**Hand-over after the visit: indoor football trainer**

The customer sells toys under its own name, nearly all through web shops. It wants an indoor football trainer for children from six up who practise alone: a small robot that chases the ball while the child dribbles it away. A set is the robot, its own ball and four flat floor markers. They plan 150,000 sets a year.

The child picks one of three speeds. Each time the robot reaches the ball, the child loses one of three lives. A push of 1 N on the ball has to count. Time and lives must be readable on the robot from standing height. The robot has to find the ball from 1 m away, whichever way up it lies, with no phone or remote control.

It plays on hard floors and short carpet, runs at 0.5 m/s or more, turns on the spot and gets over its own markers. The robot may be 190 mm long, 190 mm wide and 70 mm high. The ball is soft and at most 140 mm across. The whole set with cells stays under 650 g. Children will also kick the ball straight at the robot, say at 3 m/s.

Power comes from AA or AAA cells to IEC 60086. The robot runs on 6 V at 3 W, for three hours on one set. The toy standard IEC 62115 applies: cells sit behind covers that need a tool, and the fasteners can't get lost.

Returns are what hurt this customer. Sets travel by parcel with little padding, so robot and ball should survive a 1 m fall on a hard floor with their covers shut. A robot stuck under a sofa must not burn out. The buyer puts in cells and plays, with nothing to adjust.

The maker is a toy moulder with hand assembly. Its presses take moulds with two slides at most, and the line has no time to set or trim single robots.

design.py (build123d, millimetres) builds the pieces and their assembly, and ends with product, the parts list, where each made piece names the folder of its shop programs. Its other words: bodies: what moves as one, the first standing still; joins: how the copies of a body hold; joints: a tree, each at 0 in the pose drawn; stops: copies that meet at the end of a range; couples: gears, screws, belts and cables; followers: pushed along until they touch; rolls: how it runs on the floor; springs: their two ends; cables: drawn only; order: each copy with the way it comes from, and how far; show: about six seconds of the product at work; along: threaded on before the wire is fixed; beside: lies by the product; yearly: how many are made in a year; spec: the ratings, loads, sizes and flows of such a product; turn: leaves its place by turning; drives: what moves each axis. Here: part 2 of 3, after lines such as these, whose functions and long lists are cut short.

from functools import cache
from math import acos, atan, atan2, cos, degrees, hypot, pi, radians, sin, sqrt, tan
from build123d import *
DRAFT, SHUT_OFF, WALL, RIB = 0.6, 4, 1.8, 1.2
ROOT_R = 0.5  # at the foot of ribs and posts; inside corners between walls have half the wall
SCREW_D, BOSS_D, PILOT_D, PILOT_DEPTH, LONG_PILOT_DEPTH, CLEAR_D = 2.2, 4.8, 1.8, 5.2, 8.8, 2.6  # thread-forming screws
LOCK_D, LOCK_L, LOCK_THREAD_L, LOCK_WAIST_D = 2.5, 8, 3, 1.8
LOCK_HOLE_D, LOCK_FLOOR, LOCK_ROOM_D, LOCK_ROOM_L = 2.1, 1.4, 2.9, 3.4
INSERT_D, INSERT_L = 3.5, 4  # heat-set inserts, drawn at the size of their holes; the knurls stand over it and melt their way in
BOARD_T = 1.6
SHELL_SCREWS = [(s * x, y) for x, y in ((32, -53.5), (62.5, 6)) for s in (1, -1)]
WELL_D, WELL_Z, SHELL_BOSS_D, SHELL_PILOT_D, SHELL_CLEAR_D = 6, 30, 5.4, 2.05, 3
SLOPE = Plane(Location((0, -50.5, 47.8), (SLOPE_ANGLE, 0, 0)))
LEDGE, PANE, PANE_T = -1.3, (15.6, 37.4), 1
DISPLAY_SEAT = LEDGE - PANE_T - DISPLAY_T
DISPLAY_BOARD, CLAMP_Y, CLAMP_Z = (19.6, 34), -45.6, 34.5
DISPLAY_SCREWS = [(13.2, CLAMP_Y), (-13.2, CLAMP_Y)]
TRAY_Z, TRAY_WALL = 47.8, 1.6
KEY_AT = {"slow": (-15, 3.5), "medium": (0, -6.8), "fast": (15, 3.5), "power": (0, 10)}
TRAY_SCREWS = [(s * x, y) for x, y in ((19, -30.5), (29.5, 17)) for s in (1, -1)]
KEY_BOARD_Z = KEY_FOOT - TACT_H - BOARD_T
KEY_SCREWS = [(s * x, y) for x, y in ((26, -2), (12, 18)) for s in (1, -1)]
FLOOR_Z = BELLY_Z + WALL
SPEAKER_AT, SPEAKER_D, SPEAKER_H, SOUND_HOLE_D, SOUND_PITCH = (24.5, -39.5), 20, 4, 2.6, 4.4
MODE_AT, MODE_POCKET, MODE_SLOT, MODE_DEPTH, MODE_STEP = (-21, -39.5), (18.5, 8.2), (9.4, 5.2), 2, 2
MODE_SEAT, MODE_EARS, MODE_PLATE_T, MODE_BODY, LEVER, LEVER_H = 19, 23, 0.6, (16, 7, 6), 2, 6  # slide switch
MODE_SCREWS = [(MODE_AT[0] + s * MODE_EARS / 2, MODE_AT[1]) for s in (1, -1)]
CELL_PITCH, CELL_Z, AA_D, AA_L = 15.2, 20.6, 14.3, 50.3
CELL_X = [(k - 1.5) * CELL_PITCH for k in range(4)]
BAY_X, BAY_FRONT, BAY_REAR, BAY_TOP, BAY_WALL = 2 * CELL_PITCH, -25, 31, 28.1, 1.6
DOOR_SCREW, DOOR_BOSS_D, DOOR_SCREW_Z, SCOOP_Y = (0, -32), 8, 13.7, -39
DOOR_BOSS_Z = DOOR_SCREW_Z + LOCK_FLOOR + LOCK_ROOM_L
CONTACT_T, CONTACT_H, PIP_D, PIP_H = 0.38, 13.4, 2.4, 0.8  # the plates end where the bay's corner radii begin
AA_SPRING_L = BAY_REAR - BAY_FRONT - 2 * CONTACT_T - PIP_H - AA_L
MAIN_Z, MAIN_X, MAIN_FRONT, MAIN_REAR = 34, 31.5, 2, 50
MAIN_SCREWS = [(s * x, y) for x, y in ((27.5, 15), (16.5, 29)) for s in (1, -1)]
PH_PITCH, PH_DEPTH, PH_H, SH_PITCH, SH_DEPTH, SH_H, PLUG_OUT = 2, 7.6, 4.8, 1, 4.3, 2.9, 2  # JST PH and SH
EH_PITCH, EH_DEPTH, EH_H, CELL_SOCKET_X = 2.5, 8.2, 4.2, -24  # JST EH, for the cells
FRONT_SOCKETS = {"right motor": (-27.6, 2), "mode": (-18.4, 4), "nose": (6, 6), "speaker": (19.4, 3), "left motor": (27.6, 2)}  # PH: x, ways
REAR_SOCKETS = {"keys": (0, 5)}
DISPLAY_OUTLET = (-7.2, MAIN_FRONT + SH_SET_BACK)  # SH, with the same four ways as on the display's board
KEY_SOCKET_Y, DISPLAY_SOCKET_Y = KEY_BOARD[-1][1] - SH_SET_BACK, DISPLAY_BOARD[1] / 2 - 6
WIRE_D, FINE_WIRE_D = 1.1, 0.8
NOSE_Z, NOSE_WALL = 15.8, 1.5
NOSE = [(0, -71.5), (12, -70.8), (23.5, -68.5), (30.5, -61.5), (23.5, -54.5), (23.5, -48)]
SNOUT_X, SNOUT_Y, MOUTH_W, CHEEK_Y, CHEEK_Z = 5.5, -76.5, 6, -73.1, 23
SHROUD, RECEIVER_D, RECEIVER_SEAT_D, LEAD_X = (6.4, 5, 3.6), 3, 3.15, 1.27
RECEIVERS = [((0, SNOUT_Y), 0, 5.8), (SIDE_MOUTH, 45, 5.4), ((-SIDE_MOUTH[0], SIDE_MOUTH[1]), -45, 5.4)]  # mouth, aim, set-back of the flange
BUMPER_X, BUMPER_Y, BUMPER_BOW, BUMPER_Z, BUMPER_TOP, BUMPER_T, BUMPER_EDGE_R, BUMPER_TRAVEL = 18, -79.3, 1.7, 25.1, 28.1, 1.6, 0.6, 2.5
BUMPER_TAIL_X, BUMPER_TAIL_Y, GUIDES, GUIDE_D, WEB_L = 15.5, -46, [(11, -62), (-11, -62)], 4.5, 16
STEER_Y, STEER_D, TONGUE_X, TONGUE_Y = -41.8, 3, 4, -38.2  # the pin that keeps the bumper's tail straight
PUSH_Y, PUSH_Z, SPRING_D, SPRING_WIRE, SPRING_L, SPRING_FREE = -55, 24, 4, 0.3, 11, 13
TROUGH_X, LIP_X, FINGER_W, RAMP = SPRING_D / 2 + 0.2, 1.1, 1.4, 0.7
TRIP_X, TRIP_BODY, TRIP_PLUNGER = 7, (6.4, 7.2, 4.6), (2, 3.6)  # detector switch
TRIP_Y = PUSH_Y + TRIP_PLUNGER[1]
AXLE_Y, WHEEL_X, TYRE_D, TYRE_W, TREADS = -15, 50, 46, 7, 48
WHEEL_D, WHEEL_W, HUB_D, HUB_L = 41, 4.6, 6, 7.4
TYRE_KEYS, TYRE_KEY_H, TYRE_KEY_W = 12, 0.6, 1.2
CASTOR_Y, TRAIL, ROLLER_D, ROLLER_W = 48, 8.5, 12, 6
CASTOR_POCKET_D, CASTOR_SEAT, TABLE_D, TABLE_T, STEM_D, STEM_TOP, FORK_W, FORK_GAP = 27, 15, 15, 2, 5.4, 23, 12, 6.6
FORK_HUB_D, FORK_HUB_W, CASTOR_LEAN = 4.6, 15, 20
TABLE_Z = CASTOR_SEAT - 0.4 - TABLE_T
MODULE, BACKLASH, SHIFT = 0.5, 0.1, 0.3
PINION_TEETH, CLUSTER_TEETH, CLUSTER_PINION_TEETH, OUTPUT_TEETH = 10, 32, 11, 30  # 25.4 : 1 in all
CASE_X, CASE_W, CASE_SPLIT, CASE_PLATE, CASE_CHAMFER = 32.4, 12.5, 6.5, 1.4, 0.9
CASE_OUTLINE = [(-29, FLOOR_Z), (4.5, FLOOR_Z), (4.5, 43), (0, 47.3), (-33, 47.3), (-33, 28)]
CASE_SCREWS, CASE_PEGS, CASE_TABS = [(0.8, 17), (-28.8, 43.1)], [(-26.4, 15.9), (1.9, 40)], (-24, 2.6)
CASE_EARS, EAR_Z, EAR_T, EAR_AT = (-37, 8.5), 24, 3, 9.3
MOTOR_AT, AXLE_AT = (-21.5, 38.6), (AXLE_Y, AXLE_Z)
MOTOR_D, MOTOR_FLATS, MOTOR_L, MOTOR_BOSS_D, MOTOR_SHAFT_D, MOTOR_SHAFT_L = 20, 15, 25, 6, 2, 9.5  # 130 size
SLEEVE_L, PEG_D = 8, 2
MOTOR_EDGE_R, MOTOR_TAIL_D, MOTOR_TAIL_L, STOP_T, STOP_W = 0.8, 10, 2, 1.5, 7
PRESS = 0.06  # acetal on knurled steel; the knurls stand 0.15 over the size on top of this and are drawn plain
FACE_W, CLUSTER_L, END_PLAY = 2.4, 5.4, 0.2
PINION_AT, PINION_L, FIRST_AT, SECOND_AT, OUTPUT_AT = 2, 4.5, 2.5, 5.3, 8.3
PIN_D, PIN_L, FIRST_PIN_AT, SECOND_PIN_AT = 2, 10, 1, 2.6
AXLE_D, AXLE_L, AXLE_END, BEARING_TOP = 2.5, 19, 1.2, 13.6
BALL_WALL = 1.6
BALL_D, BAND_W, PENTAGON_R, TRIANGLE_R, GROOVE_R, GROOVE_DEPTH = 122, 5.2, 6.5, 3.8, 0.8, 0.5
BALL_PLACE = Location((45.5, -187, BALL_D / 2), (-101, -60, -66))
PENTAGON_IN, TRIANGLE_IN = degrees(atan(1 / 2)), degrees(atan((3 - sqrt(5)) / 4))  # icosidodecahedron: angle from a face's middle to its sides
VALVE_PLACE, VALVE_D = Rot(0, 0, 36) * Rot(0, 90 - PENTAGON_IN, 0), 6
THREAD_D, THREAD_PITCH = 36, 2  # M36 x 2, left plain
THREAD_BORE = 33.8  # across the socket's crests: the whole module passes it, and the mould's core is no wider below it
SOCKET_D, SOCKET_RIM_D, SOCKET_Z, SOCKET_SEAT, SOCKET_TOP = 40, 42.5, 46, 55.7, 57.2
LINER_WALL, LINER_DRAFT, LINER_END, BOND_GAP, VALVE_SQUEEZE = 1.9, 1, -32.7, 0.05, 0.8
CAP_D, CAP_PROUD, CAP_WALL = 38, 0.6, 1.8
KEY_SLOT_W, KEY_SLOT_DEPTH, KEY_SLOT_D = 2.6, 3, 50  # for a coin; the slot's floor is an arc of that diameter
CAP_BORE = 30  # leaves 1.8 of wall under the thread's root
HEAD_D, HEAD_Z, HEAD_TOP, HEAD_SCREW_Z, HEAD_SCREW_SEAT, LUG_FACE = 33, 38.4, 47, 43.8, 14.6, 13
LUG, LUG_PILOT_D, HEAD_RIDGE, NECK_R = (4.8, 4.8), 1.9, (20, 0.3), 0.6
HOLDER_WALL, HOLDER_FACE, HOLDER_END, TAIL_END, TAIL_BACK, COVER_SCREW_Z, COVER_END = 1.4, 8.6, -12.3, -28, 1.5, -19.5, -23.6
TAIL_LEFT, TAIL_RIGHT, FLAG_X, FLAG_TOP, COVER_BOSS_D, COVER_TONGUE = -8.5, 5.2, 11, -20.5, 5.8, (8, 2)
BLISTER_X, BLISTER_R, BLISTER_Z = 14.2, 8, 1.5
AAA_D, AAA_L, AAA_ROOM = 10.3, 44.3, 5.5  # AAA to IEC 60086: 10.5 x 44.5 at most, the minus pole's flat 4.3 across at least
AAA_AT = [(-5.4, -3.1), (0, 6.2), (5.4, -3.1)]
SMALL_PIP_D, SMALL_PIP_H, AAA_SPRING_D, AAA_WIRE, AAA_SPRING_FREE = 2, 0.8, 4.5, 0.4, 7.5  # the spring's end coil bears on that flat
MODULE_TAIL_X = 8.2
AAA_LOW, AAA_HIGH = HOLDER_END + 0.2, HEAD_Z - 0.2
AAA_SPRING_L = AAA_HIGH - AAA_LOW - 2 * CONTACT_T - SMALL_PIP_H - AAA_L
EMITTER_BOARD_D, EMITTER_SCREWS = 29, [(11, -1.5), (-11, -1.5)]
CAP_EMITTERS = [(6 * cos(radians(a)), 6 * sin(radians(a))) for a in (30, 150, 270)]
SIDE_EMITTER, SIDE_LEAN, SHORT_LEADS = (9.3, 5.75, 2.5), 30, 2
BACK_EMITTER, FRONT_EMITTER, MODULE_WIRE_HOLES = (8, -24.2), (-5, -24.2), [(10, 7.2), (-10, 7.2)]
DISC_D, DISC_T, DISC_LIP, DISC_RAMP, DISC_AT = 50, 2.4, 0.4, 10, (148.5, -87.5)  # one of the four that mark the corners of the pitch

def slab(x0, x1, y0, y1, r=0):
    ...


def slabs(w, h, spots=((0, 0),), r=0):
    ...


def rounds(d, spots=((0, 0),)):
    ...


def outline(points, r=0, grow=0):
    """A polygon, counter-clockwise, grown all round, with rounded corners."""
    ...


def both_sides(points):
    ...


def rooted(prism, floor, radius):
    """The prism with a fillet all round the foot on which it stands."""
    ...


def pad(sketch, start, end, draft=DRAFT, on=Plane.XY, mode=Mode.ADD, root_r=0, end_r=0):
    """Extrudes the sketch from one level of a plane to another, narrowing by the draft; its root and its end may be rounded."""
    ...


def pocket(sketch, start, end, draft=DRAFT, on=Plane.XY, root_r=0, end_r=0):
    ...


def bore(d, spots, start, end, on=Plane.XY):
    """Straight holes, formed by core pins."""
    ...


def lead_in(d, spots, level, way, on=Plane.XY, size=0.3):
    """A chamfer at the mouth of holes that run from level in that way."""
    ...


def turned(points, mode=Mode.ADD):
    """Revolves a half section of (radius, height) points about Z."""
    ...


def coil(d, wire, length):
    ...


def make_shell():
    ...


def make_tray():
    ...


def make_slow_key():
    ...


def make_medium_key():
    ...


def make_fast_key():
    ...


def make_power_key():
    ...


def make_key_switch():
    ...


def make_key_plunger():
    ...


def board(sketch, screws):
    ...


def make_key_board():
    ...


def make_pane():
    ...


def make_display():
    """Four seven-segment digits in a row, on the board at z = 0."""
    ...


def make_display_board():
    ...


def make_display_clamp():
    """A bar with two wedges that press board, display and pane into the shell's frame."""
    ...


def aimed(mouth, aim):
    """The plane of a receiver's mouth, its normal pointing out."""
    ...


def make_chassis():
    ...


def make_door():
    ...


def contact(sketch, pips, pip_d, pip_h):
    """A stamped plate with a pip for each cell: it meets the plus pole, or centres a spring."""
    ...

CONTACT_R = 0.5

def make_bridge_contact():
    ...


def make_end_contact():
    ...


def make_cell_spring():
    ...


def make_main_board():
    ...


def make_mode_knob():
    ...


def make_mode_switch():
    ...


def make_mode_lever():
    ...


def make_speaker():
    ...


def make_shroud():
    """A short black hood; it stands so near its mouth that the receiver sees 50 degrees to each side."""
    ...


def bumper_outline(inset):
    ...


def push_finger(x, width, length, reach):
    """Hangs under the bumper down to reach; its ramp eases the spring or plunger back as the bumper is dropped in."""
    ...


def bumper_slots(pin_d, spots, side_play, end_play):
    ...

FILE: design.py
def make_bumper():
    under = BUMPER_TOP - BUMPER_T
    with BuildPart() as p:
        pad(bumper_outline(0), BUMPER_Z, BUMPER_TOP)
        fillet(p.edges().group_by(Axis.Z)[-1].sort_by(Axis.Y)[:-1], BUMPER_EDGE_R)
        # cored from below, but for two runners that slide on the snout's walls and take the ball's downward push
        with BuildSketch(mode=Mode.PRIVATE) as cores:
            add(bumper_outline(RIB + 0.2))
            add(slabs(RIB + 0.2, 200, [(s * (SNOUT_X - NOSE_WALL / 2), 0) for s in (1, -1)]), mode=Mode.SUBTRACT)
        pocket(cores.sketch, BUMPER_Z, under, 0)
        pad(slab(-BUMPER_TAIL_X, BUMPER_TAIL_X, NOSE[2][1] - 3, BUMPER_TAIL_Y, 2), under, BUMPER_TOP, 0)
        pad(slab(-TONGUE_X, TONGUE_X, BUMPER_TAIL_Y - 3, TONGUE_Y, 2), under, BUMPER_TOP, 0)
        add([push_finger(0, FINGER_W, 4, PUSH_Z - SPRING_D / 2), push_finger(TRIP_X, 4, 1.6, PUSH_Z - TRIP_PLUNGER[0] / 2)])
        # two slots whose ends stop it both ways, and one that steers its tail
        pocket(bumper_slots(GUIDE_D, GUIDES, 0.4, 0), under, BUMPER_TOP, 0)
        pocket(bumper_slots(STEER_D, [(0, STEER_Y)], 0.15, 0.5), under, BUMPER_TOP, 0)
    return p.part


def make_bumper_spring():
    return coil(SPRING_D, SPRING_WIRE, SPRING_L)


def make_trip_switch():
    with BuildPart() as p:
        pad(slabs(TRIP_BODY[0], TRIP_BODY[2]), 0, -TRIP_BODY[1], 0)
        pad(slabs(0.6, 0.3, [(-1.2, 0), (1.2, 0)]), -TRIP_BODY[1], -TRIP_BODY[1] - 3, 0)
        bore(TRIP_PLUNGER[0] + 0.1, [(0, 0)], 0, -1.5 - BUMPER_TRAVEL - 0.5)
    return p.part


def make_trip_plunger():
    with BuildPart() as p:
        pad(rounds(TRIP_PLUNGER[0]), -1.5, TRIP_PLUNGER[1], 0)
    return p.part


# ---------------------------------------------------------------- drives
def centre_distance(a, b):
    return MODULE * (a + b) / 2


def beside(a, from_a, b, from_b):
    """The point at those distances from a and b, left of the line from a to b."""
    d = hypot(b[0] - a[0], b[1] - a[1])
    turn = atan2(b[1] - a[1], b[0] - a[0]) + acos((from_a ** 2 + d * d - from_b ** 2) / (2 * from_a * d))
    return a[0] + from_a * cos(turn), a[1] + from_a * sin(turn)


FIRST_GEAR = beside(MOTOR_AT, centre_distance(PINION_TEETH, CLUSTER_TEETH), AXLE_AT, 14.5)
SECOND_GEAR = beside(FIRST_GEAR, centre_distance(CLUSTER_PINION_TEETH, CLUSTER_TEETH), AXLE_AT, centre_distance(CLUSTER_PINION_TEETH, OUTPUT_TEETH))


def in_mesh(at, teeth, mate_at, mate_teeth, mate_turn):
    """How far a gear is turned so that its gap faces the mate's tooth."""
    line = degrees(atan2(at[1] - mate_at[1], at[0] - mate_at[0]))
    return line + 180 + 180 / teeth + (line - mate_turn) * mate_teeth / teeth


FIRST_TURN = in_mesh(FIRST_GEAR, CLUSTER_TEETH, MOTOR_AT, PINION_TEETH, 0)
SECOND_TURN = in_mesh(SECOND_GEAR, CLUSTER_TEETH, FIRST_GEAR, CLUSTER_PINION_TEETH, FIRST_TURN)
OUTPUT_TURN = in_mesh(AXLE_AT, OUTPUT_TEETH, SECOND_GEAR, CLUSTER_PINION_TEETH, SECOND_TURN)


def teeth(count, shift):
    """A 20 degree involute spur gear, one tooth on +X."""
    pitch = MODULE * count / 2
    base, tip, root = pitch * cos(radians(20)), pitch + MODULE * (1 + shift), pitch - MODULE * (1.25 - shift)
    involute = lambda r: tan(acos(base / r)) - acos(base / r)
    half = lambda r: (MODULE * (pi / 2 + 2 * shift * tan(radians(20))) - BACKLASH / 2) / (2 * pitch) + involute(pitch) - involute(max(r, base))
    at = lambda r, a: (r * cos(a), r * sin(a))
    with BuildSketch() as s:
        with BuildLine():
            for k in range(count):
                a, step = 2 * pi * k / count, 2 * pi / count
                for side in (-1, 1):
                    ThreePointArc(*[at(r, a + side * half(r)) for r in (root, pitch + shift * MODULE / 2, tip)])
                Line(at(tip, a - half(tip)), at(tip, a + half(tip)))
                Line(at(root, a + half(root)), at(root, a + step - half(root)))
        make_face()
    return s.sketch


def make_pinion():
    with BuildPart() as p:
        pad(teeth(PINION_TEETH, SHIFT), 0, PINION_L, 0)
        bore(MOTOR_SHAFT_D - PRESS, [(0, 0)], 0, PINION_L)
        lead_in(MOTOR_SHAFT_D - PRESS, [(0, 0)], 0, 1, size=0.2)
    return p.part


def make_cluster_gear():
    with BuildPart() as p:
        pad(teeth(CLUSTER_TEETH, -SHIFT), 0, FACE_W, 0)
        pad(teeth(CLUSTER_PINION_TEETH, SHIFT), FACE_W, CLUSTER_L, 0)
        turned([(2.4, 0), (6, 0), (5.8, 0.8), (2.6, 0.8)], Mode.SUBTRACT)
        bore(PIN_D + 0.12, [(0, 0)], 0, CLUSTER_L)
        lead_in(PIN_D + 0.12, [(0, 0)], 0, 1)
    return p.part


def make_output_gear():
    with BuildPart() as p:
        pad(teeth(OUTPUT_TEETH, -SHIFT), 0, FACE_W, 0)
        turned([(2.8, 0), (5.5, 0), (5.3, 0.8), (3, 0.8)], Mode.SUBTRACT)
        bore(AXLE_D - PRESS, [(0, 0)], 0, FACE_W)
        lead_in(AXLE_D - PRESS, [(0, 0)], 0, 1)
    return p.part


def make_axle():
    """Knurled under the output gear and under the wheel."""
    with BuildPart() as p:
        pad(rounds(AXLE_D), 0, AXLE_L, 0)
        chamfer(p.edges().filter_by(GeomType.CIRCLE), 0.3)
    return p.part


def motor_section(grow, at=(0, 0)):
    with BuildSketch() as s:
        with Locations(at):
            Circle(MOTOR_D / 2 + grow)
            Rectangle(2 * MOTOR_D, MOTOR_FLATS + 2 * grow, mode=Mode.INTERSECT)
        fillet(s.vertices().filter_by(lambda v: abs(v.Y - at[1]) > 1), 2 * MOTOR_EDGE_R + grow)
    return s.sketch


def make_motor():
    with BuildPart() as p:
        pad(motor_section(0), -MOTOR_L, 0, 0, end_r=MOTOR_EDGE_R)
        pad(rounds(MOTOR_TAIL_D), -MOTOR_L - MOTOR_TAIL_L, -MOTOR_L, 0)
        pad(rounds(MOTOR_BOSS_D), 0, 1.6, 0)
        pad(slabs(1.5, 0.3, [(-7, -3), (7, -3)]), -MOTOR_L - 2, -MOTOR_L, 0)
        bore(MOTOR_SHAFT_D + 0.04, [(0, 0)], 1.6, -MOTOR_L)
    return p.part


def make_motor_shaft():
    with BuildPart() as p:
        pad(rounds(MOTOR_SHAFT_D), -MOTOR_L + 0.05, MOTOR_SHAFT_L, 0)
        chamfer(p.edges().sort_by(Axis.Z)[-1], 0.2)
    return p.part


def motor_sleeve():
    """The motor's collar; the fillet at its foot ends at the case's edge."""
    with BuildPart() as p:
        pad(motor_section(RIB, MOTOR_AT), 0, -SLEEVE_L, root_r=RIB / 2)
        pad(outline(CASE_OUTLINE, 2.5), CASE_SPLIT, -SLEEVE_L, mode=Mode.INTERSECT)
        pocket(motor_section(0.1, MOTOR_AT), -SLEEVE_L, 0, end_r=RIB / 2)
    return p.part


def inner_case():
    """The half that carries the motor."""
    with BuildPart() as p:
        pad(outline(CASE_OUTLINE, 2.5), CASE_SPLIT, 0)
        pocket(outline(CASE_OUTLINE, 1.3, -RIB), CASE_SPLIT, CASE_PLATE, end_r=CASE_PLATE / 2)
        add(motor_sleeve())
        # a chamfer clears the radius on the chassis' floor
        pocket(outline([(FLOOR_Z, 0), (FLOOR_Z + CASE_CHAMFER, 0), (FLOOR_Z, CASE_CHAMFER)]), CASE_OUTLINE[-1][0], CASE_OUTLINE[1][0], 0, Plane.YZ)
        pad(rounds(BOSS_D + 1.4, CASE_SCREWS), CASE_PLATE, CASE_SPLIT)
        pad(rounds(4, CASE_PEGS), CASE_PLATE, CASE_SPLIT)
        pad(rounds(4.2, [FIRST_GEAR]), CASE_PLATE, FIRST_AT - END_PLAY, 0, root_r=ROOT_R)
        pad(rounds(4.1, [SECOND_GEAR]), CASE_PLATE, SECOND_AT - END_PLAY, root_r=ROOT_R)
        pad(rounds(5, [AXLE_AT]), CASE_PLATE, SECOND_AT - 0.5, root_r=ROOT_R)
        pad(slabs(2.3, 2, [(y, FLOOR_Z - 0.6) for y in CASE_TABS]), CASE_SPLIT, 1.5)
        bore(MOTOR_BOSS_D + 0.1, [MOTOR_AT], 0, CASE_PLATE)
        lead_in(MOTOR_BOSS_D + 0.1, [MOTOR_AT], 0, 1)
        bore(PIN_D + 0.04, [FIRST_GEAR], FIRST_PIN_AT - 0.05, CASE_SPLIT)
        bore(PIN_D + 0.04, [SECOND_GEAR], SECOND_PIN_AT - 0.05, CASE_SPLIT)
        pocket(rounds(AXLE_D + 0.2, [AXLE_AT]), SECOND_AT - 0.5, AXLE_END - END_PLAY)
        pocket(rounds(PILOT_D + 0.05, CASE_SCREWS), CASE_SPLIT, CASE_SPLIT - PILOT_DEPTH)
        bore(PEG_D + 0.15, CASE_PEGS, CASE_SPLIT, CASE_SPLIT - 3)
        lead_in(PEG_D + 0.15, CASE_PEGS, CASE_SPLIT, -1)
    return p.part


def outer_case():
    """The half that bears the axle, with two slotted ears for the chassis screws."""
    inside = CASE_W - CASE_PLATE
    with BuildPart() as p:
        pad(outline(CASE_OUTLINE, 2.5), CASE_SPLIT, CASE_W)
        pad(slab(CASE_EARS[0] - 3.4, CASE_EARS[1] + 3.4, EAR_Z - 0.03, EAR_Z + EAR_T + 0.03), CASE_SPLIT, CASE_W - 0.2)
        pocket(outline(CASE_OUTLINE, 1.3, -RIB), CASE_SPLIT, inside, end_r=CASE_PLATE / 2)
        pad(rounds(7.2, CASE_SCREWS), inside, CASE_SPLIT)
        pad(rounds(4, CASE_PEGS), inside, CASE_SPLIT)
        pad(rounds(PEG_D, CASE_PEGS), CASE_SPLIT, CASE_SPLIT - 2.5, 0)
        pad(rounds(4.2, [FIRST_GEAR]), inside, FIRST_AT + CLUSTER_L + END_PLAY)
        pad(rounds(4.2, [SECOND_GEAR]), inside, SECOND_AT + CLUSTER_L + END_PLAY, 0)
        pad(rounds(5, [AXLE_AT]), inside, OUTPUT_AT + FACE_W + END_PLAY, 0)
        pad(rounds(5.2, [SECOND_GEAR, AXLE_AT]), CASE_W, BEARING_TOP, 2)
        bore(PIN_D + 0.04, [FIRST_GEAR], CASE_SPLIT, FIRST_PIN_AT + PIN_L + 0.1)
        bore(PIN_D + 0.04, [SECOND_GEAR], CASE_SPLIT, SECOND_PIN_AT + PIN_L + 0.1)
        bore(AXLE_D + 0.15, [AXLE_AT], CASE_SPLIT, BEARING_TOP)
        pocket(rounds(4.9, CASE_SCREWS), CASE_W, CASE_SPLIT + 1.6)
        pocket(rounds(PEG_D, CASE_PEGS), CASE_W, CASE_SPLIT + RIB)
        bore(CLEAR_D, CASE_SCREWS, CASE_SPLIT, CASE_W)
        pocket(slabs(CLEAR_D, EAR_T + 2, [(y, EAR_Z + EAR_T / 2) for y in CASE_EARS]), CASE_W, EAR_AT - CLEAR_D / 2)
    return p.part


def other_hand(part):
    with BuildPart() as p:
        add(part)
        mirror(about=Plane.XZ, mode=Mode.REPLACE)
    return p.part


def make_left_motor_case():
    return inner_case()


def make_right_motor_case():
    return other_hand(inner_case())


def make_left_axle_case():
    return outer_case()


def make_right_axle_case():
    return other_hand(outer_case())


def tyre_keys():
    """Ribs across the rim that carry the drive into the tyre."""
    with BuildSketch() as s:
        with PolarLocations(WHEEL_D / 2, TYRE_KEYS, start_angle=180 / TYRE_KEYS):
            Rectangle(2 * TYRE_KEY_H, TYRE_KEY_W)
    return s.sketch


def make_wheel():
    r, w = WHEEL_D / 2, WHEEL_W / 2
    with BuildPart() as p:
        turned([(0, -HUB_L / 2), (HUB_D / 2, -HUB_L / 2), (HUB_D / 2 + 0.1, -0.8), (r - 1.7, -0.8), (r - 1.6, -w), (r - 0.05, -w), (r, 0), (r - 0.05, w), (r - 1.6, w), (r - 1.7, 0.8),
                (HUB_D / 2 + 0.1, 0.8), (HUB_D / 2, HUB_L / 2), (0, HUB_L / 2)])
        with BuildSketch(mode=Mode.PRIVATE) as spokes:
            with PolarLocations((r + HUB_D / 2) / 2 - 0.8, 6):
                Rectangle(r - HUB_D / 2 - 0.6, 1)
        pad(spokes.sketch, 0.8, w - 0.3, 2)
        for face in (w, -w):
            pad(tyre_keys(), 0, face)
        bore(AXLE_D - 0.04, [(0, 0)], -HUB_L / 2, AXLE_END + AXLE_L + CASE_X - WHEEL_X)
        lead_in(AXLE_D - 0.04, [(0, 0)], -HUB_L / 2, 1)
    return p.part


def make_tyre():
    """Cross-ribbed, with two lips that hug the wheel's rim."""
    r, seat, w, rim = TYRE_D / 2, WHEEL_D / 2 - 0.05, TYRE_W / 2, WHEEL_W / 2
    with BuildPart() as p:
        turned([(seat - 0.7, -w), (r - 0.8, -w), (r, -w + 1), (r, w - 1), (r - 0.8, w), (seat - 0.7, w), (seat - 0.7, rim), (seat, rim), (seat, -rim), (seat - 0.7, -rim)])
        with BuildSketch(mode=Mode.PRIVATE) as grooves:
            with PolarLocations(r, TREADS, start_angle=180 / TREADS):
                Rectangle(1.2, 1.1)
        pocket(grooves.sketch, -w, w, 0)
        pocket(tyre_keys(), -rim, rim, 0)
    return p.part


def fork_gap():
    with BuildPart() as p:
        pad(slabs(FORK_GAP + 0.6, 100), -20, TABLE_Z)
    return p.part


def make_castor_fork():
    axle = (TRAIL, ROLLER_D / 2)
    with BuildPart() as p:
        with BuildSketch(Plane.YZ):
            Polygon((-3.5, TABLE_Z), (axle[0] - 1.7, axle[1] - 2.2), (axle[0] + 2.1, axle[1] + 1.8), (4.4, TABLE_Z), align=None)
            with Locations(axle):
                Circle(2.9)
        extrude(amount=FORK_W / 2, both=True)
        for s in (1, -1):
            pad(rounds(FORK_HUB_D, [axle]), s * FORK_W / 2, s * FORK_HUB_W / 2, 3, Plane.YZ)
        add(fork_gap(), mode=Mode.SUBTRACT)
        pad(rounds(TABLE_D), TABLE_Z, TABLE_Z + TABLE_T, 2)
        pad(rounds(STEM_D + 3), TABLE_Z + TABLE_T, CASTOR_SEAT - 0.03, 0)
        pad(rounds(STEM_D + 0.1), TABLE_Z + TABLE_T, STEM_TOP)
        pocket(rounds(PILOT_D + 0.1), STEM_TOP, STEM_TOP - LONG_PILOT_DEPTH)
        bore(PIN_D - PRESS, [axle], -FORK_HUB_W / 2, FORK_HUB_W / 2, Plane.YZ)
        for s in (1, -1):
            lead_in(PIN_D - PRESS, [axle], s * FORK_HUB_W / 2, -s, Plane.YZ)
    return p.part


def make_roller():
    r, w = ROLLER_D / 2, ROLLER_W / 2
    with BuildPart() as p:
        with BuildSketch(Plane.XZ):
            with BuildLine():
                ThreePointArc((r - 0.6, -w), (r, 0), (r - 0.6, w))
                Polyline((r - 0.6, w), (r - 1.8, w), (r - 1.9, 0.9), (2.6, 0.9), (2.5, w), (PIN_D / 2 + 0.1, w), (PIN_D / 2 + 0.1, -w), (2.5, -w), (2.6, -0.9), (r - 1.9, -0.9), (r - 1.8, -w), (r - 0.6, -w))
            make_face()
        revolve(axis=Axis.Z)
    return p.part


# ---------------------------------------------------------------- ball, module and discs
def panel_groove(sides, inradius, corner_r):
    """The groove round one panel about +Z, a side toward +X: it runs beside the great circles that bound the panel."""
    r = BALL_D / 2 + GROOVE_R - GROOVE_DEPTH
    band, corner, step = BAND_W / BALL_D, 2 * corner_r / BALL_D, 360 / sides
    polar = lambda angle, turn: Vector(sin(angle), 0, cos(angle)).rotate(Axis.Z, turn)
    inward = polar(radians(inradius) - pi / 2, 0)
    across, up = -inward.X * cos(radians(step / 2)), inward.Z
    reach = acos(sin(band + corner) / hypot(across, up)) - atan2(across, up)
    hub = polar(reach, step / 2)
    joint = hub * cos(corner) - (inward - hub * hub.dot(inward)).normalized() * sin(corner)
    before = Vector(joint.X, -joint.Y, joint.Z)
    with BuildPart() as p:
        with BuildLine() as path:
            for k in range(sides):
                ThreePointArc(*[v.rotate(Axis.Z, k * step) * r for v in (before, polar(radians(inradius) - band, 0), joint)])
                ThreePointArc(*[v.rotate(Axis.Z, k * step) * r for v in (joint, polar(reach + corner, step / 2), before.rotate(Axis.Z, step))])
        with BuildSketch(Plane(origin=path.wire() @ 0, x_dir=path.wire() @ 0, z_dir=path.wire() % 0)):
            Circle(GROOVE_R)
        sweep(path=path.wire())
    return p.part


def liner_bore(z):
    return THREAD_BORE / 2 - (SOCKET_Z - z) * tan(radians(LINER_DRAFT))


def socket_outside():
    """(radius, height) from the floor up to the rim's seat."""
    low, high = LINER_END + 2, SOCKET_Z - 4
    return [(liner_bore(low) + LINER_WALL - 2, LINER_END), (liner_bore(low) + LINER_WALL, low), (liner_bore(high) + LINER_WALL, high),
            (SOCKET_D / 2 - 0.1, SOCKET_Z), (SOCKET_D / 2 + 0.1, SOCKET_SEAT), (SOCKET_RIM_D / 2, SOCKET_SEAT)]


def ball_pocket(grow):
    """The closed well that the socket lines."""
    with BuildPart() as p:
        with BuildSketch(Plane.XZ):
            Polygon(*both_sides([(0, LINER_END - 0.8), *[(r + BOND_GAP, z) for r, z in socket_outside()], (SOCKET_RIM_D / 2 + 0.6, BALL_D / 2 + 1)]), align=None)
            if grow:
                offset(amount=grow)
            split(bisect_by=Plane.YZ)
        revolve(axis=Axis.Z)
    return p.part


@cache
def ball_outside():
    """Twelve pentagons and twenty triangles, each outlined by a groove."""
    pentagon, triangle = panel_groove(5, PENTAGON_IN, PENTAGON_R), panel_groove(3, TRIANGLE_IN, TRIANGLE_R)
    upper = [pentagon]
    for k in range(5):
        upper.append(Rot(0, 0, 72 * k + 36) * Rot(0, 90 - PENTAGON_IN, 0) * pentagon)
        upper.append(Rot(0, 0, 72 * k) * Rot(0, PENTAGON_IN + TRIANGLE_IN, 0) * Rot(0, 0, 180) * triangle)
        upper.append(Rot(0, 0, 72 * k) * Rot(0, 90 - TRIANGLE_IN, 0) * triangle)
    with BuildPart() as p:
        Sphere(BALL_D / 2, rotation=(0, 0, 9))
        add(upper + [Rot(0, 180, 0) * groove for groove in upper], mode=Mode.SUBTRACT)
        add(ball_pocket(0), mode=Mode.SUBTRACT)
    return p.part


def ball_air():
    with BuildPart() as p:
        Sphere(BALL_D / 2 - BALL_WALL)
        add(ball_pocket(BALL_WALL), mode=Mode.SUBTRACT)
    return p.part


def make_ball():
    with BuildPart() as p:
        add(ball_outside())
        add(ball_air(), mode=Mode.SUBTRACT)
        bore(VALVE_D, [(0, 0)], BALL_D / 2 - 5, BALL_D / 2 + 1, Plane(VALVE_PLACE))
    return p.part


def make_valve():
    """Self-sealing plug for a 2 mm pump needle; its waist is squeezed 12% in the skin's hole."""
    r, top = (VALVE_D + VALVE_SQUEEZE) / 2, BALL_D / 2
    with BuildPart() as p:
        turned([(0, top - 11), (r - 1.4, top - 11), (r + 0.6, top - BALL_WALL - 1), (r + 0.6, top - BALL_WALL - 0.1), (r, top - BALL_WALL - 0.1), (r, top - 0.05), (r + 1, top - 0.05), (r + 0.6, top + 0.3),
                (1, top + 0.3), (0.6, top - 1), (0.6, top - 6), (0, top - 6)])
    return p.part


def make_socket():
    """A rigid cup that keeps the ball's pressure off the module. Its black dye passes infrared; its mouth is threaded M36 x 2."""
    floor = LINER_END + LINER_WALL
    with BuildPart() as p:
        turned([(0, LINER_END), *socket_outside(), (SOCKET_RIM_D / 2, SOCKET_TOP), (THREAD_D / 2 + 0.3, SOCKET_TOP), (THREAD_D / 2 + 0.1, SOCKET_TOP - 0.4),
                (THREAD_D / 2 - 0.02, SOCKET_Z), (liner_bore(SOCKET_Z - 1), SOCKET_Z - 1), (liner_bore(floor + 1.3), floor + 1.3), (liner_bore(floor) - 1.3, floor), (0, floor)])
    return p.part

def cap_dome(depth, radius, foot):
    r = BALL_D / 2 + CAP_PROUD - depth
    with BuildPart() as p:
        Sphere(r)
        pad(rounds(2 * radius), foot, BALL_D, 1, mode=Mode.INTERSECT)
        # the slot that takes a coin as its key
        with BuildSketch(Plane.XZ, mode=Mode.PRIVATE) as key_edge:
            add(rounds(KEY_SLOT_D + 2 * depth, [(0, BALL_D / 2 + CAP_PROUD - KEY_SLOT_DEPTH + KEY_SLOT_D / 2)]))
        extrude(key_edge.sketch, amount=KEY_SLOT_W / 2 + depth, both=True, mode=Mode.SUBTRACT)
    return p.part


def make_cap():
    """Translucent, with an M36 x 2 thread on its skirt and two lugs that reach into the holder."""
    with BuildPart() as p:
        add(cap_dome(0, CAP_D / 2, SOCKET_TOP))
        pad(rounds(THREAD_D), HEAD_TOP, SOCKET_TOP, 0)
        add(cap_dome(CAP_WALL, CAP_BORE / 2, HEAD_TOP), mode=Mode.SUBTRACT)
        for s in (1, -1):
            pad(slabs(*LUG, [(0, s * (LUG_FACE + 0.15 - LUG[1] / 2))]), SOCKET_TOP + 2.5, HEAD_SCREW_Z - 2.5)
        bore(LUG_PILOT_D, [(0, HEAD_SCREW_Z)], -THREAD_D / 2, THREAD_D / 2, Plane.XZ)
    return p.part


def cell_trough(grow, start):
    """Room for three AAA cells, two in front and one behind; levels run toward the cover."""
    (x, front), back = AAA_AT[2], AAA_AT[1][1]
    with BuildPart() as p:
        pad(slab(-x - AAA_ROOM - grow, x + AAA_ROOM + grow, HOLDER_END - grow, HEAD_Z + grow / 2), start, -front - AAA_ROOM - grow, on=Plane.XZ)
        pad(slab(-AAA_ROOM - grow, AAA_ROOM + grow, HOLDER_END + 0.11 - grow, HEAD_Z - 0.11 + grow / 2), -2, -back - AAA_ROOM - grow, on=Plane.XZ)
        # the long corners: half a wall inside, one wall more outside
        *_, shelf, floor = p.edges().filter_by(Axis.Z).group_by(Axis.Y)
        shelf = shelf.sort_by(Axis.X)
        fillet([*floor, shelf[0], shelf[-1]], HOLDER_WALL / 2 + grow)
        if grow:
            fillet(shelf[1:-1], HOLDER_WALL / 2)
    return p.part


def head_openings():
    """Two ways for the wires, and the slot for the cover's tongue."""
    with BuildPart() as p:
        pad(rounds(3.2, MODULE_WIRE_HOLES), HEAD_Z - 0.2, HEAD_Z + 1.7, 0)
        pad(slab(-COVER_TONGUE[0] / 2 - 0.2, COVER_TONGUE[0] / 2 + 0.2, -HOLDER_FACE - HOLDER_WALL - 0.2, -HOLDER_FACE), HEAD_Z - 0.2, HEAD_Z + 1.7, 0)
    return p.part


def side_seat(side):
    """The plane of a side emitter's flange, its normal along the beam."""
    x, y, z = SIDE_EMITTER
    return Plane(origin=(side * x, y, z), x_dir=(0, 1, 0), z_dir=(side * cos(radians(SIDE_LEAN)), 0, -sin(radians(SIDE_LEAN))))


def blisters():
    """A shelf on each flank, with a fork that is open to the back and aims the side emitter."""
    x, y, z = SIDE_EMITTER
    shelf, wall = AAA_AT[2][1] + AAA_ROOM + HOLDER_WALL, AAA_AT[2][0] + AAA_ROOM - HOLDER_WALL
    with BuildPart() as p:
        pad(rounds(2 * BLISTER_R, [(BLISTER_X - BLISTER_R, BLISTER_Z)]), 0, -shelf, on=Plane.XZ)
        split(bisect_by=Plane.YZ.offset(wall), keep=Keep.TOP)
        pad(Location((x, z), -SIDE_LEAN) * slab(1.05, 1.05 + RIB, -3.2, 3.2), 0.5 - shelf, -y - RECEIVER_D / 2, on=Plane.XZ)
        pocket(slab(-RECEIVER_SEAT_D / 2, 10, -RECEIVER_SEAT_D / 2, RECEIVER_SEAT_D / 2, 1.5), 0, 3, 0, side_seat(1))
        mirror(about=Plane.YZ)
    return p.part


def holder_tail():
    """A box for the cover's insert and the front emitter, and a flag for the back emitter."""
    top, floor, screw = HOLDER_END - HOLDER_WALL, HOLDER_FACE - 1.6, [(0, COVER_SCREW_Z)]
    with BuildPart() as p:
        for level in (HOLDER_FACE, -TAIL_BACK):
            pad(slab(TAIL_LEFT, TAIL_RIGHT, TAIL_END, top + 0.5), 0, level, on=Plane.XZ)
        pad(slab(TAIL_RIGHT - 1, FLAG_X, TAIL_END + 0.5, FLAG_TOP, 1), 0, -TAIL_BACK, 0, Plane.XZ)
        pocket(slab(TAIL_LEFT + HOLDER_WALL, TAIL_RIGHT - HOLDER_WALL, TAIL_END + HOLDER_WALL, top, HOLDER_WALL / 2), -TAIL_BACK, floor, on=Plane.XZ)
        pad(rounds(COVER_BOSS_D + 0.4 + 2 * RIB, screw), floor, 0, on=Plane.XZ)
        pocket(rounds(COVER_BOSS_D + 0.4, screw), HOLDER_FACE, HOLDER_FACE - LOCK_ROOM_L, on=Plane.XZ)
        bore(INSERT_D, screw, 0, HOLDER_FACE, Plane.XZ)
        bore(RECEIVER_SEAT_D, [FRONT_EMITTER, BACK_EMITTER], -TAIL_BACK, HOLDER_FACE, Plane.XZ)
    return p.part


def holder_half(way):
    """The body behind (1) or in front of (-1) the parting, rounded into the head's underside but for the face that the cover lies on."""
    wide = AAA_AT[2][0] + AAA_ROOM + HOLDER_WALL
    with BuildPart() as p:
        if way > 0:
            add(cell_trough(HOLDER_WALL, 0))
        else:
            pad(slab(-wide, wide, HOLDER_END - HOLDER_WALL, HEAD_Z + HOLDER_WALL / 2), 0, HOLDER_FACE, on=Plane.XZ)
        add(rooted(p.solid(), Plane(origin=(0, 0, HEAD_Z), x_dir=(1, 0, 0), z_dir=(0, way * HEAD_RIDGE[1], -HEAD_RIDGE[0])), NECK_R), mode=Mode.REPLACE)
        pad(slabs(200, 200), 0, -HEAD_D if way > 0 else HOLDER_FACE, 0, Plane.XZ, Mode.INTERSECT)
    return p.part


def make_cell_holder():
    wide, (run, rise) = AAA_AT[2][0] + AAA_ROOM + HOLDER_WALL, HEAD_RIDGE
    with BuildPart() as p:
        # head: a cup for the board, its underside drafted to both sides
        pad(rounds(HEAD_D), HEAD_Z - 0.1, HEAD_TOP, 0)
        with BuildSketch(Plane.YZ, mode=Mode.PRIVATE) as ridge:
            Polygon((-run, HEAD_Z + rise), (0, HEAD_Z), (run, HEAD_Z + rise), (run, HEAD_TOP), (-run, HEAD_TOP), align=None)
        extrude(ridge.sketch, amount=HEAD_D, both=True, mode=Mode.INTERSECT)
        add(holder_half(1))
        add(holder_half(-1))
        add([holder_tail(), blisters()])
        add(cell_trough(0, HOLDER_FACE), mode=Mode.SUBTRACT)
        # lips that hold the contacts
        lips = (AAA_LOW + CONTACT_T + 0.6, AAA_HIGH - CONTACT_T - 0.6)
        pad(slabs(2, 1.1, [(s * (wide - HOLDER_WALL - 0.2), z) for z in lips for s in (1, -1)]), -AAA_AT[2][1] - AAA_ROOM, HOLDER_FACE - 2, on=Plane.XZ)
        pad(slabs(2, 1.1, [(s * (AAA_ROOM - 0.2), z) for z in lips for s in (1, -1)]), -AAA_AT[1][1] - AAA_ROOM, -4, on=Plane.XZ)
        with BuildSketch(mode=Mode.PRIVATE) as cup:
            Circle(HEAD_D / 2 - 1.6)
            Rectangle(HEAD_D, 2 * LUG_FACE + 0.3, mode=Mode.INTERSECT)
            fillet(cup.vertices().filter_by(lambda v: abs(v.Y) > 1), 2)
        pocket(cup.sketch, HEAD_TOP, HEAD_Z + 1.7, end_r=HOLDER_WALL / 2)
        pad(rounds(BOSS_D + 0.1, EMITTER_SCREWS), HEAD_Z + 1.7, HEAD_TOP, root_r=ROOT_R)
        bore(PILOT_D, EMITTER_SCREWS, HEAD_TOP, HEAD_TOP - PILOT_DEPTH)
        for s in (1, -1):
            bore(4.8, [(0, HEAD_SCREW_Z)], s * HEAD_SCREW_SEAT, s * HEAD_D, Plane.XZ)
            bore(CLEAR_D, [(0, HEAD_SCREW_Z)], s * (LUG_FACE - 0.5), s * HEAD_D, Plane.XZ)
        add(head_openings(), mode=Mode.SUBTRACT)
        # slots for the contacts' tails
        pocket(slabs(2.3, 1.1, [(MODULE_TAIL_X, AAA_LOW + 0.45), (-MODULE_TAIL_X, AAA_HIGH - 0.45)]), -1.6, -4.6, 0, Plane.XZ)
    return p.part


def make_cell_cover():
    wide, tail, screw = AAA_AT[2][0] + AAA_ROOM + HOLDER_WALL - 0.6, HOLDER_END - HOLDER_WALL, [(0, COVER_SCREW_Z)]
    half, tip = COVER_TONGUE[0] / 2, HEAD_Z + COVER_TONGUE[1]
    with BuildPart() as p:
        pad(outline(both_sides([(2.2, COVER_END), (-TAIL_LEFT, tail), (wide, tail), (wide, HEAD_Z - 0.2), (half, HEAD_Z - 0.2), (half, tip)]), 0.6), 0, LOCK_FLOOR, 2)
        # boss that bears on the insert, with room for the captive screw's thread
        pad(rounds(COVER_BOSS_D, screw), 0, -LOCK_ROOM_L, 2)
        bore(LOCK_HOLE_D, screw, 0, LOCK_FLOOR)
        bore(LOCK_ROOM_D, screw, 0, -LOCK_ROOM_L)
        # rib that keeps the two front cells in their lanes
        pad(slab(-RIB / 2, RIB / 2, HOLDER_END + 8, HEAD_Z - 5), 0, -2.9, 2)
    return p.part


AAA_BRIDGE_OUTLINE = [(-10.7, -8.3), (-0.8, -8.3), (-0.8, 2.8), (5.2, 2.8), (5.2, 11.5), (-5.2, 11.5), (-5.2, 2.2), (-10.7, 2.2)]
AAA_END_OUTLINE = [(0.8, -8.3), (10.7, -8.3), (10.7, 1.4), (MODULE_TAIL_X + 1, 1.4), (MODULE_TAIL_X + 1, 6), (MODULE_TAIL_X - 1, 6), (MODULE_TAIL_X - 1, 1.4), (0.8, 1.4)]


def make_module_bridge():
    return contact(outline(AAA_BRIDGE_OUTLINE, CONTACT_R), AAA_AT[:2], SMALL_PIP_D, SMALL_PIP_H)


def make_module_contact():
    return contact(outline(AAA_END_OUTLINE, CONTACT_R), AAA_AT[2:], SMALL_PIP_D, SMALL_PIP_H)


def make_module_spring():
    return coil(AAA_SPRING_D, AAA_WIRE, AAA_SPRING_L)


def emitter_board_outline():
    with BuildSketch() as s:
        Circle(EMITTER_BOARD_D / 2)
        add(slabs(LUG[0] + 1, 2 * LUG[1], [(0, k * (LUG_FACE - 0.1)) for k in (1, -1)], 0.8), mode=Mode.SUBTRACT)
    return s.sketch


def make_emitter_board():
    return board(emitter_board_outline(), EMITTER_SCREWS)


def make_disc():
    """Rubber, with a ramp all round that the castor's roller can climb."""
    with BuildPart() as p:
        turned([(0, 0), (DISC_D / 2, 0), (DISC_D / 2, DISC_LIP), (DISC_D / 2 - DISC_RAMP, DISC_T), (0, DISC_T)])
    return p.part


# ---------------------------------------------------------------- standard parts
def pan_screw(d, length, head_d, head_h, point, washer_d=0):
    """Cross-recessed pan head; the shank points to -z."""
    tip = [(0, -length), (0.1 * d, -length), (d / 2, 0.8 * d - length)] if point else [(0, -length), (d / 2 - 0.3, -length), (d / 2, 0.3 - length)]
    washer = [(washer_d / 2, 0), (washer_d / 2, 0.6), (head_d / 2, 0.6)] if washer_d else [(head_d / 2, 0)]
    with BuildPart() as p:
        turned([*tip, (d / 2, 0), *washer, (head_d / 2, head_h * 0.55), (head_d / 3, head_h), (0, head_h)])
        for size in ((d, 0.5), (0.5, d)):
            pocket(slabs(*size), head_h, head_h * 0.4, 0)
    return p.part


def captive_screw():
    """A pan-head screw that is threaded at its tip only."""
    waist, shoulder = LOCK_WAIST_D / 2, LOCK_THREAD_L - LOCK_L
    with BuildPart() as p:
        add(pan_screw(LOCK_D, LOCK_L, 5, 2.1, False))
        turned([(waist, 0), (LOCK_D, 0), (LOCK_D, shoulder), (waist, shoulder)], Mode.SUBTRACT)
    return p.part


def make_insert():
    with BuildPart() as p:
        pad(rounds(INSERT_D), 0, -INSERT_L, 0)
        bore(LOCK_D, [(0, 0)], 0, -INSERT_L)
    return p.part


def dowel(length):
    with BuildPart() as p:
        pad(rounds(PIN_D), 0, length, 0)
        chamfer(p.edges().filter_by(GeomType.CIRCLE), 0.2)
    return p.part


def cell(d, length, pole_d):
    with BuildPart() as p:
        turned([(0, 0), (d / 2 - 0.4, 0), (d / 2, 0.5), (d / 2, length - 1.7), (d / 2 - 0.4, length - 1.2), (pole_d / 2, length - 1.2), (pole_d / 2, length), (0, length)])
    return p.part


def connector(ways, pitch, depth, height):
    """A side-entry socket with its keyed plug in it; the mouth lies on y = 0 and the wires leave toward -y."""
    half = (ways - 1) * pitch / 2
    with BuildPart() as p:
        pad(slab(-half - 1.2 - 0.375 * pitch, half + 1.2 + 0.375 * pitch, 0, depth), 0, height, 0)
        pad(slab(-half - pitch / 2 - 0.4, half + pitch / 2 + 0.4, -PLUG_OUT, 0), 0.4, height - 0.4, 0)
        pocket(slab(-half - 0.5, half + 0.5, 0, depth / 2), height, height - 0.4, 0)
    return p.part


def diode(leads):
    """A 3 mm package, its flange on z = 0."""
    with BuildPart() as p:
        pad(rounds(RECEIVER_D), 1, 5.2, 0)
        fillet(p.edges().sort_by(Axis.Z)[-1], 1.4)
        pad(rounds(3.8), 0, 1, 0)
        if leads:
            pad(slabs(0.5, 0.5, [(-LEAD_X, 0), (LEAD_X, 0)]), 0, -leads, 0)
    return p.part


# ---------------------------------------------------------------- places
def in_drive(side, at, level, turn=0):
    """A place in the left (1) or right (-1) gearbox."""
    return Plane(origin=(side * (CASE_X + level), *at), x_dir=(0, 1, 0), z_dir=(side, 0, 0)).location * Rot(0, 0, side * turn)


def up(x, y, z):
    return Location((x, y, z), (180, 0, 0))


def along_y(x, y, z, way):
    return Plane(origin=(x, y, z), x_dir=(-way, 0, 0), z_dir=(0, way, 0)).location


def on_slope(x, y, depth):
    return SLOPE.location * Pos(x, y, depth)


def in_module(x, y, z, way=1):
    return BALL_PLACE * Location((x, y, z), (0, 0 if way > 0 else 180, 0))


SIDES = (1, -1)
MAIN_SOCKETS = [*[(Location((x, MAIN_FRONT + 0.5, MAIN_Z + BOARD_T)), n) for x, n in FRONT_SOCKETS.values()],
                *[(Location((x, MAIN_REAR - 0.5, MAIN_Z + BOARD_T), (0, 0, 180)), n) for x, n in REAR_SOCKETS.values()]]
CELL_WAYS = (1, -1, 1, -1)  # the way that each AA cell's plus pole points
CELL_FEET = [(BAY_FRONT if way > 0 else BAY_REAR) + way * CONTACT_T for way in CELL_WAYS]
TAIL_SEATS = [along_y(BACK_EMITTER[0], -1.05, BACK_EMITTER[1], 1), along_y(FRONT_EMITTER[0], 2.65 - HOLDER_FACE, FRONT_EMITTER[1], -1)]
AAA_WAYS = (1, -1, 1)
AAA_PLACES = [AAA_AT[2], AAA_AT[1], AAA_AT[0]]
AAA_FEET = [(AAA_LOW if way > 0 else AAA_HIGH) + way * CONTACT_T for way in AAA_WAYS]

if __name__ == "__main__":
    screw, shell_screw = pan_screw(SCREW_D, 6, 4.2, 1.85, True), pan_screw(2.6, 8, 4.9, 2.15, True)
    washer_screw, lock_screw, brass_insert = pan_screw(SCREW_D, 8, 4.2, 2, True, 7), captive_screw(), make_insert()
    motor, shaft, pinion, cluster, output, axle, wheel, tyre = make_motor(), make_motor_shaft(), make_pinion(), make_cluster_gear(), make_output_gear(), make_axle(), make_wheel(), make_tyre()
    tact, plunger, shroud, wired, marker = make_key_switch(), make_key_plunger(), make_shroud(), diode(3), make_disc()
    bridge, terminal, aa_spring, aa = make_bridge_contact(), make_end_contact(), make_cell_spring(), cell(AA_D, AA_L, 5.1)
    small_bridge, small_terminal, aaa_spring, aaa = make_module_bridge(), make_module_contact(), make_module_spring(), cell(AAA_D, AAA_L, 3.7)
    gear_pin, cap_emitter, inner_emitter = dowel(PIN_L), diode(0), diode(SHORT_LEADS)
    ph, sh = {n: connector(n, PH_PITCH, PH_DEPTH, PH_H) for n in range(2, 7)}, {n: connector(n, SH_PITCH, SH_DEPTH, SH_H) for n in (4, 5)}
    assembly = Compound(children=[
        Location() * make_chassis(),  # Chassis-1
        Location() * make_shell(),  # Shell-1
        *[up(x, y, WELL_Z) * shell_screw for x, y in SHELL_SCREWS],  # Shell screw
        Location() * make_tray(),  # Dome tray-1
        *[up(x, y, TRAY_Z) * screw for x, y in TRAY_SCREWS],  # Tray screw
        Location() * make_slow_key(),  # Slow key-1
        Location() * make_medium_key(),  # Medium key-1
        Location() * make_fast_key(),  # Fast key-1
        Location() * make_power_key(),  # Power key-1
        Location((0, 0, KEY_BOARD_Z)) * make_key_board(),  # Key board-1
        *[Location((*at, KEY_BOARD_Z + BOARD_T)) * tact for at in KEY_AT.values()],  # Key switch
        *[Location((*at, KEY_BOARD_Z + BOARD_T)) * plunger for at in KEY_AT.values()],  # Key plunger
        *[up(x, y, KEY_BOARD_Z) * screw for x, y in KEY_SCREWS],  # Key board screw
        on_slope(0, 0, LEDGE - PANE_T) * make_pane(),  # Display window-1
        on_slope(0, 0, DISPLAY_SEAT) * make_display(),  # LED display-1
        on_slope(0, 0, DISPLAY_SEAT - BOARD_T) * make_display_board(),  # Display board-1
        Location() * make_display_clamp(),  # Display clamp-1
        *[up(x, y, CLAMP_Z - BOARD_T) * screw for x, y in DISPLAY_SCREWS],  # Display screw
        Location((0, 0, MAIN_Z)) * make_main_board(),  # Main board-1
        *[Location((x, y, MAIN_Z + BOARD_T)) * screw for x, y in MAIN_SCREWS],  # Main board screw
        *[place * ph[n] for place, n in MAIN_SOCKETS if n == 2],  # Two-way plug
        *[place * ph[n] for place, n in MAIN_SOCKETS if n == 3],  # Three-way plug
        *[place * ph[n] for place, n in MAIN_SOCKETS if n == 4],  # Four-way plug
        *[place * ph[n] for place, n in MAIN_SOCKETS if n == 5],  # Five-way plug
        *[place * ph[n] for place, n in MAIN_SOCKETS if n == 6],  # Six-way plug
        Location((CELL_SOCKET_X, MAIN_REAR - 0.5, MAIN_Z + BOARD_T), (0, 0, 180)) * connector(2, EH_PITCH, EH_DEPTH, EH_H),  # Supply plug-1
        Location((0, KEY_SOCKET_Y, KEY_BOARD_Z + BOARD_T), (0, 0, 180)) * sh[5],  # Key board plug-1
        SLOPE.location * up(0, DISPLAY_SOCKET_Y, DISPLAY_SEAT - BOARD_T) * sh[4],  # Display plug-1
        Location((*DISPLAY_OUTLET, MAIN_Z + BOARD_T)) * sh[4],  # Display plug-2
        Location((*SPEAKER_AT, FLOOR_Z + 0.6)) * make_speaker(),  # Speaker-1
        Location(MODE_AT) * make_mode_knob(),  # Mode knob-1
        Location((*MODE_AT, MODE_SEAT)) * make_mode_switch(),  # Mode switch-1
        Location((*MODE_AT, MODE_SEAT)) * make_mode_lever(),  # Mode lever-1
        *[Location((x, y, MODE_SEAT + MODE_PLATE_T)) * screw for x, y in MODE_SCREWS],  # Switch screw
        *[aimed(mouth, aim).offset(-back).location * shroud for mouth, aim, back in RECEIVERS],  # Receiver shroud
        *[aimed(mouth, aim).offset(-back - 1).location * wired for mouth, aim, back in RECEIVERS],  # Infrared receiver
        Location() * make_bumper(),  # Bumper-1
        along_y(0, PUSH_Y, PUSH_Z, 1) * make_bumper_spring(),  # Bumper spring-1
        along_y(TRIP_X, TRIP_Y, PUSH_Z, -1) * make_trip_switch(),  # Bumper switch-1
        along_y(TRIP_X, TRIP_Y, PUSH_Z, -1) * make_trip_plunger(),  # Bumper plunger-1
        *[Location((x, y, BUMPER_TOP + 0.2)) * washer_screw for x, y in GUIDES],  # Bumper screw
        along_y(-CELL_PITCH, BAY_FRONT, CELL_Z, 1) * bridge,  # Bridge contact-1
        along_y(CELL_PITCH, BAY_FRONT, CELL_Z, 1) * bridge,  # Bridge contact-2
        along_y(0, BAY_REAR, CELL_Z, -1) * bridge,  # Bridge contact-3
        *[along_y(x, BAY_REAR, CELL_Z, -1) * terminal for x in CELL_X[::3]],  # End contact
        *[along_y(x, y, CELL_Z, way) * aa_spring for x, y, way in zip(CELL_X, CELL_FEET, CELL_WAYS)],  # Cell spring
        *[along_y(x, y + way * AA_SPRING_L, CELL_Z, way) * aa for x, y, way in zip(CELL_X, CELL_FEET, CELL_WAYS)],  # AA cell
        Location() * make_door(),  # Battery door-1
        up(*DOOR_SCREW, DOOR_SCREW_Z) * lock_screw,  # Door screw-1
        up(*DOOR_SCREW, DOOR_BOSS_Z) * brass_insert,  # Door insert-1
        in_drive(1, (0, 0), 0) * make_left_motor_case(),  # Left motor case-1
        in_drive(1, (0, 0), 0) * make_left_axle_case(),  # Left axle case-1
        in_drive(-1, (0, 0), 0) * make_right_motor_case(),  # Right motor case-1
        in_drive(-1, (0, 0), 0) * make_right_axle_case(),  # Right axle case-1
        *[in_drive(s, MOTOR_AT, 0, 90 - 90 * s) * motor for s in SIDES],  # Motor
        *[in_drive(s, MOTOR_AT, 0) * shaft for s in SIDES],  # Motor shaft
        *[in_drive(s, MOTOR_AT, PINION_AT) * pinion for s in SIDES],  # Pinion
        *[in_drive(s, at, level) * gear_pin for s in SIDES for at, level in ((FIRST_GEAR, FIRST_PIN_AT), (SECOND_GEAR, SECOND_PIN_AT))],  # Gear pin
        *[in_drive(s, *stage) * cluster for s in SIDES for stage in ((FIRST_GEAR, FIRST_AT, FIRST_TURN), (SECOND_GEAR, SECOND_AT, SECOND_TURN))],  # Cluster gear
        *[in_drive(s, AXLE_AT, OUTPUT_AT, OUTPUT_TURN) * output for s in SIDES],  # Output gear
        *[in_drive(s, AXLE_AT, AXLE_END) * axle for s in SIDES],  # Axle
        *[in_drive(s, AXLE_AT, WHEEL_X - CASE_X) * wheel for s in SIDES],  # Wheel
        *[in_drive(s, AXLE_AT, WHEEL_X - CASE_X) * tyre for s in SIDES],  # Tyre
        *[in_drive(s, at, CASE_SPLIT + 1.6) * screw for s in SIDES for at in CASE_SCREWS],  # Case screw
        *[Location((s * (CASE_X + EAR_AT), y, EAR_Z + EAR_T)) * washer_screw for s in SIDES for y in CASE_EARS],  # Gearbox screw
        Location((0, CASTOR_Y)) * make_castor_fork(),  # Castor fork-1
        Location((0, CASTOR_Y + TRAIL, ROLLER_D / 2), (0, 90, 0)) * make_roller(),  # Castor roller-1
        Location((-FORK_HUB_W / 2, CASTOR_Y + TRAIL, ROLLER_D / 2), (0, 90, 0)) * dowel(FORK_HUB_W),  # Castor pin-1
        Location((0, CASTOR_Y, STEM_TOP)) * washer_screw,  # Castor screw-1
        BALL_PLACE * make_ball(),  # Ball-1
        BALL_PLACE * VALVE_PLACE * make_valve(),  # Valve-1
        BALL_PLACE * make_socket(),  # Ball socket-1
        BALL_PLACE * make_cap(),  # Module cap-1
        BALL_PLACE * make_cell_holder(),  # Cell holder-1
        *[BALL_PLACE * along_y(0, s * HEAD_SCREW_SEAT, HEAD_SCREW_Z, s) * screw for s in SIDES],  # Cap screw
        in_module(0, 0, HEAD_TOP) * make_emitter_board(),  # Emitter board-1
        *[in_module(x, y, HEAD_TOP + BOARD_T) * screw for x, y in EMITTER_SCREWS],  # Emitter board screw
        *[in_module(x, y, HEAD_TOP + BOARD_T) * cap_emitter for x, y in CAP_EMITTERS],  # Cap emitter
        *[BALL_PLACE * side_seat(s).location * inner_emitter for s in SIDES],  # Side emitter
        *[BALL_PLACE * place * inner_emitter for place in TAIL_SEATS],  # Tail emitter
        *[in_module(0, 0, z, way) * small_bridge for z, way in ((AAA_LOW, 1), (AAA_HIGH, -1))],  # Module bridge
        *[in_module(0, 0, z, way) * small_terminal for z, way in ((AAA_LOW, 1), (AAA_HIGH, -1))],  # Module contact
        *[in_module(*at, z, way) * aaa_spring for at, z, way in zip(AAA_PLACES, AAA_FEET, AAA_WAYS)],  # Module spring
        *[in_module(*at, z + way * AAA_SPRING_L, way) * aaa for at, z, way in zip(AAA_PLACES, AAA_FEET, AAA_WAYS)],  # AAA cell
        BALL_PLACE * along_y(0, -HOLDER_FACE, 0, -1) * make_cell_cover(),  # Cell cover-1
        BALL_PLACE * along_y(0, -HOLDER_FACE - LOCK_FLOOR, COVER_SCREW_Z, -1) * lock_screw,  # Cover screw-1
        BALL_PLACE * along_y(0, LOCK_ROOM_L - HOLDER_FACE, COVER_SCREW_Z, -1) * brass_insert,  # Cover insert-1
        Location(DISC_AT) * marker,  # Marker disc-1
    ])


def copies(name, *numbers):
    return [f"{name}-{k}" for k in numbers]


def made(folder, material, finish, **more):
    return {"folder": folder, "material": material, "finish": finish, **more}


def bought(name, finish, material, grams, **more):
    return {"bought": name, "finish": finish, "material": material, "grams": grams, **more}


def steps(names, way, travel):
    return [{"put": [name], "from": list(way), "travel": travel} for name in names]


def hinge(name, body, at, axis, on="frame"):
    return {"name": name, "type": "hinge", "on": on, "moves": body, "at": list(at), "axis": list(axis)}


def slide(name, body, at, axis, ends, **more):
    return {"name": name, "type": "slide", "on": "frame", "moves": body, "at": list(at), "axis": list(axis), "range": list(ends), **more}


def ball_way(x, y, z):
    return list((Location((0, 0, 0), BALL_PLACE.orientation) * Pos(x, y, z)).position)


def lead(colour, points, d=WIRE_D, body="frame"):
    """A wire through the points; the first and the last two give its ends' directions."""
    spots = [((BALL_PLACE if body == "ball" else Location()) * Pos(*p)).position for p in points]
    ways = [(b - a).normalized() for a, b in zip(spots, spots[1:])]
    turns = [ways[0], *[(a + b).normalized() for a, b in zip(ways, ways[1:])], ways[-1]]
    return {"d": d, "finish": f"{colour} rubber", "through": [[body, list(p), list(t)] for p, t in zip(spots, turns)]}
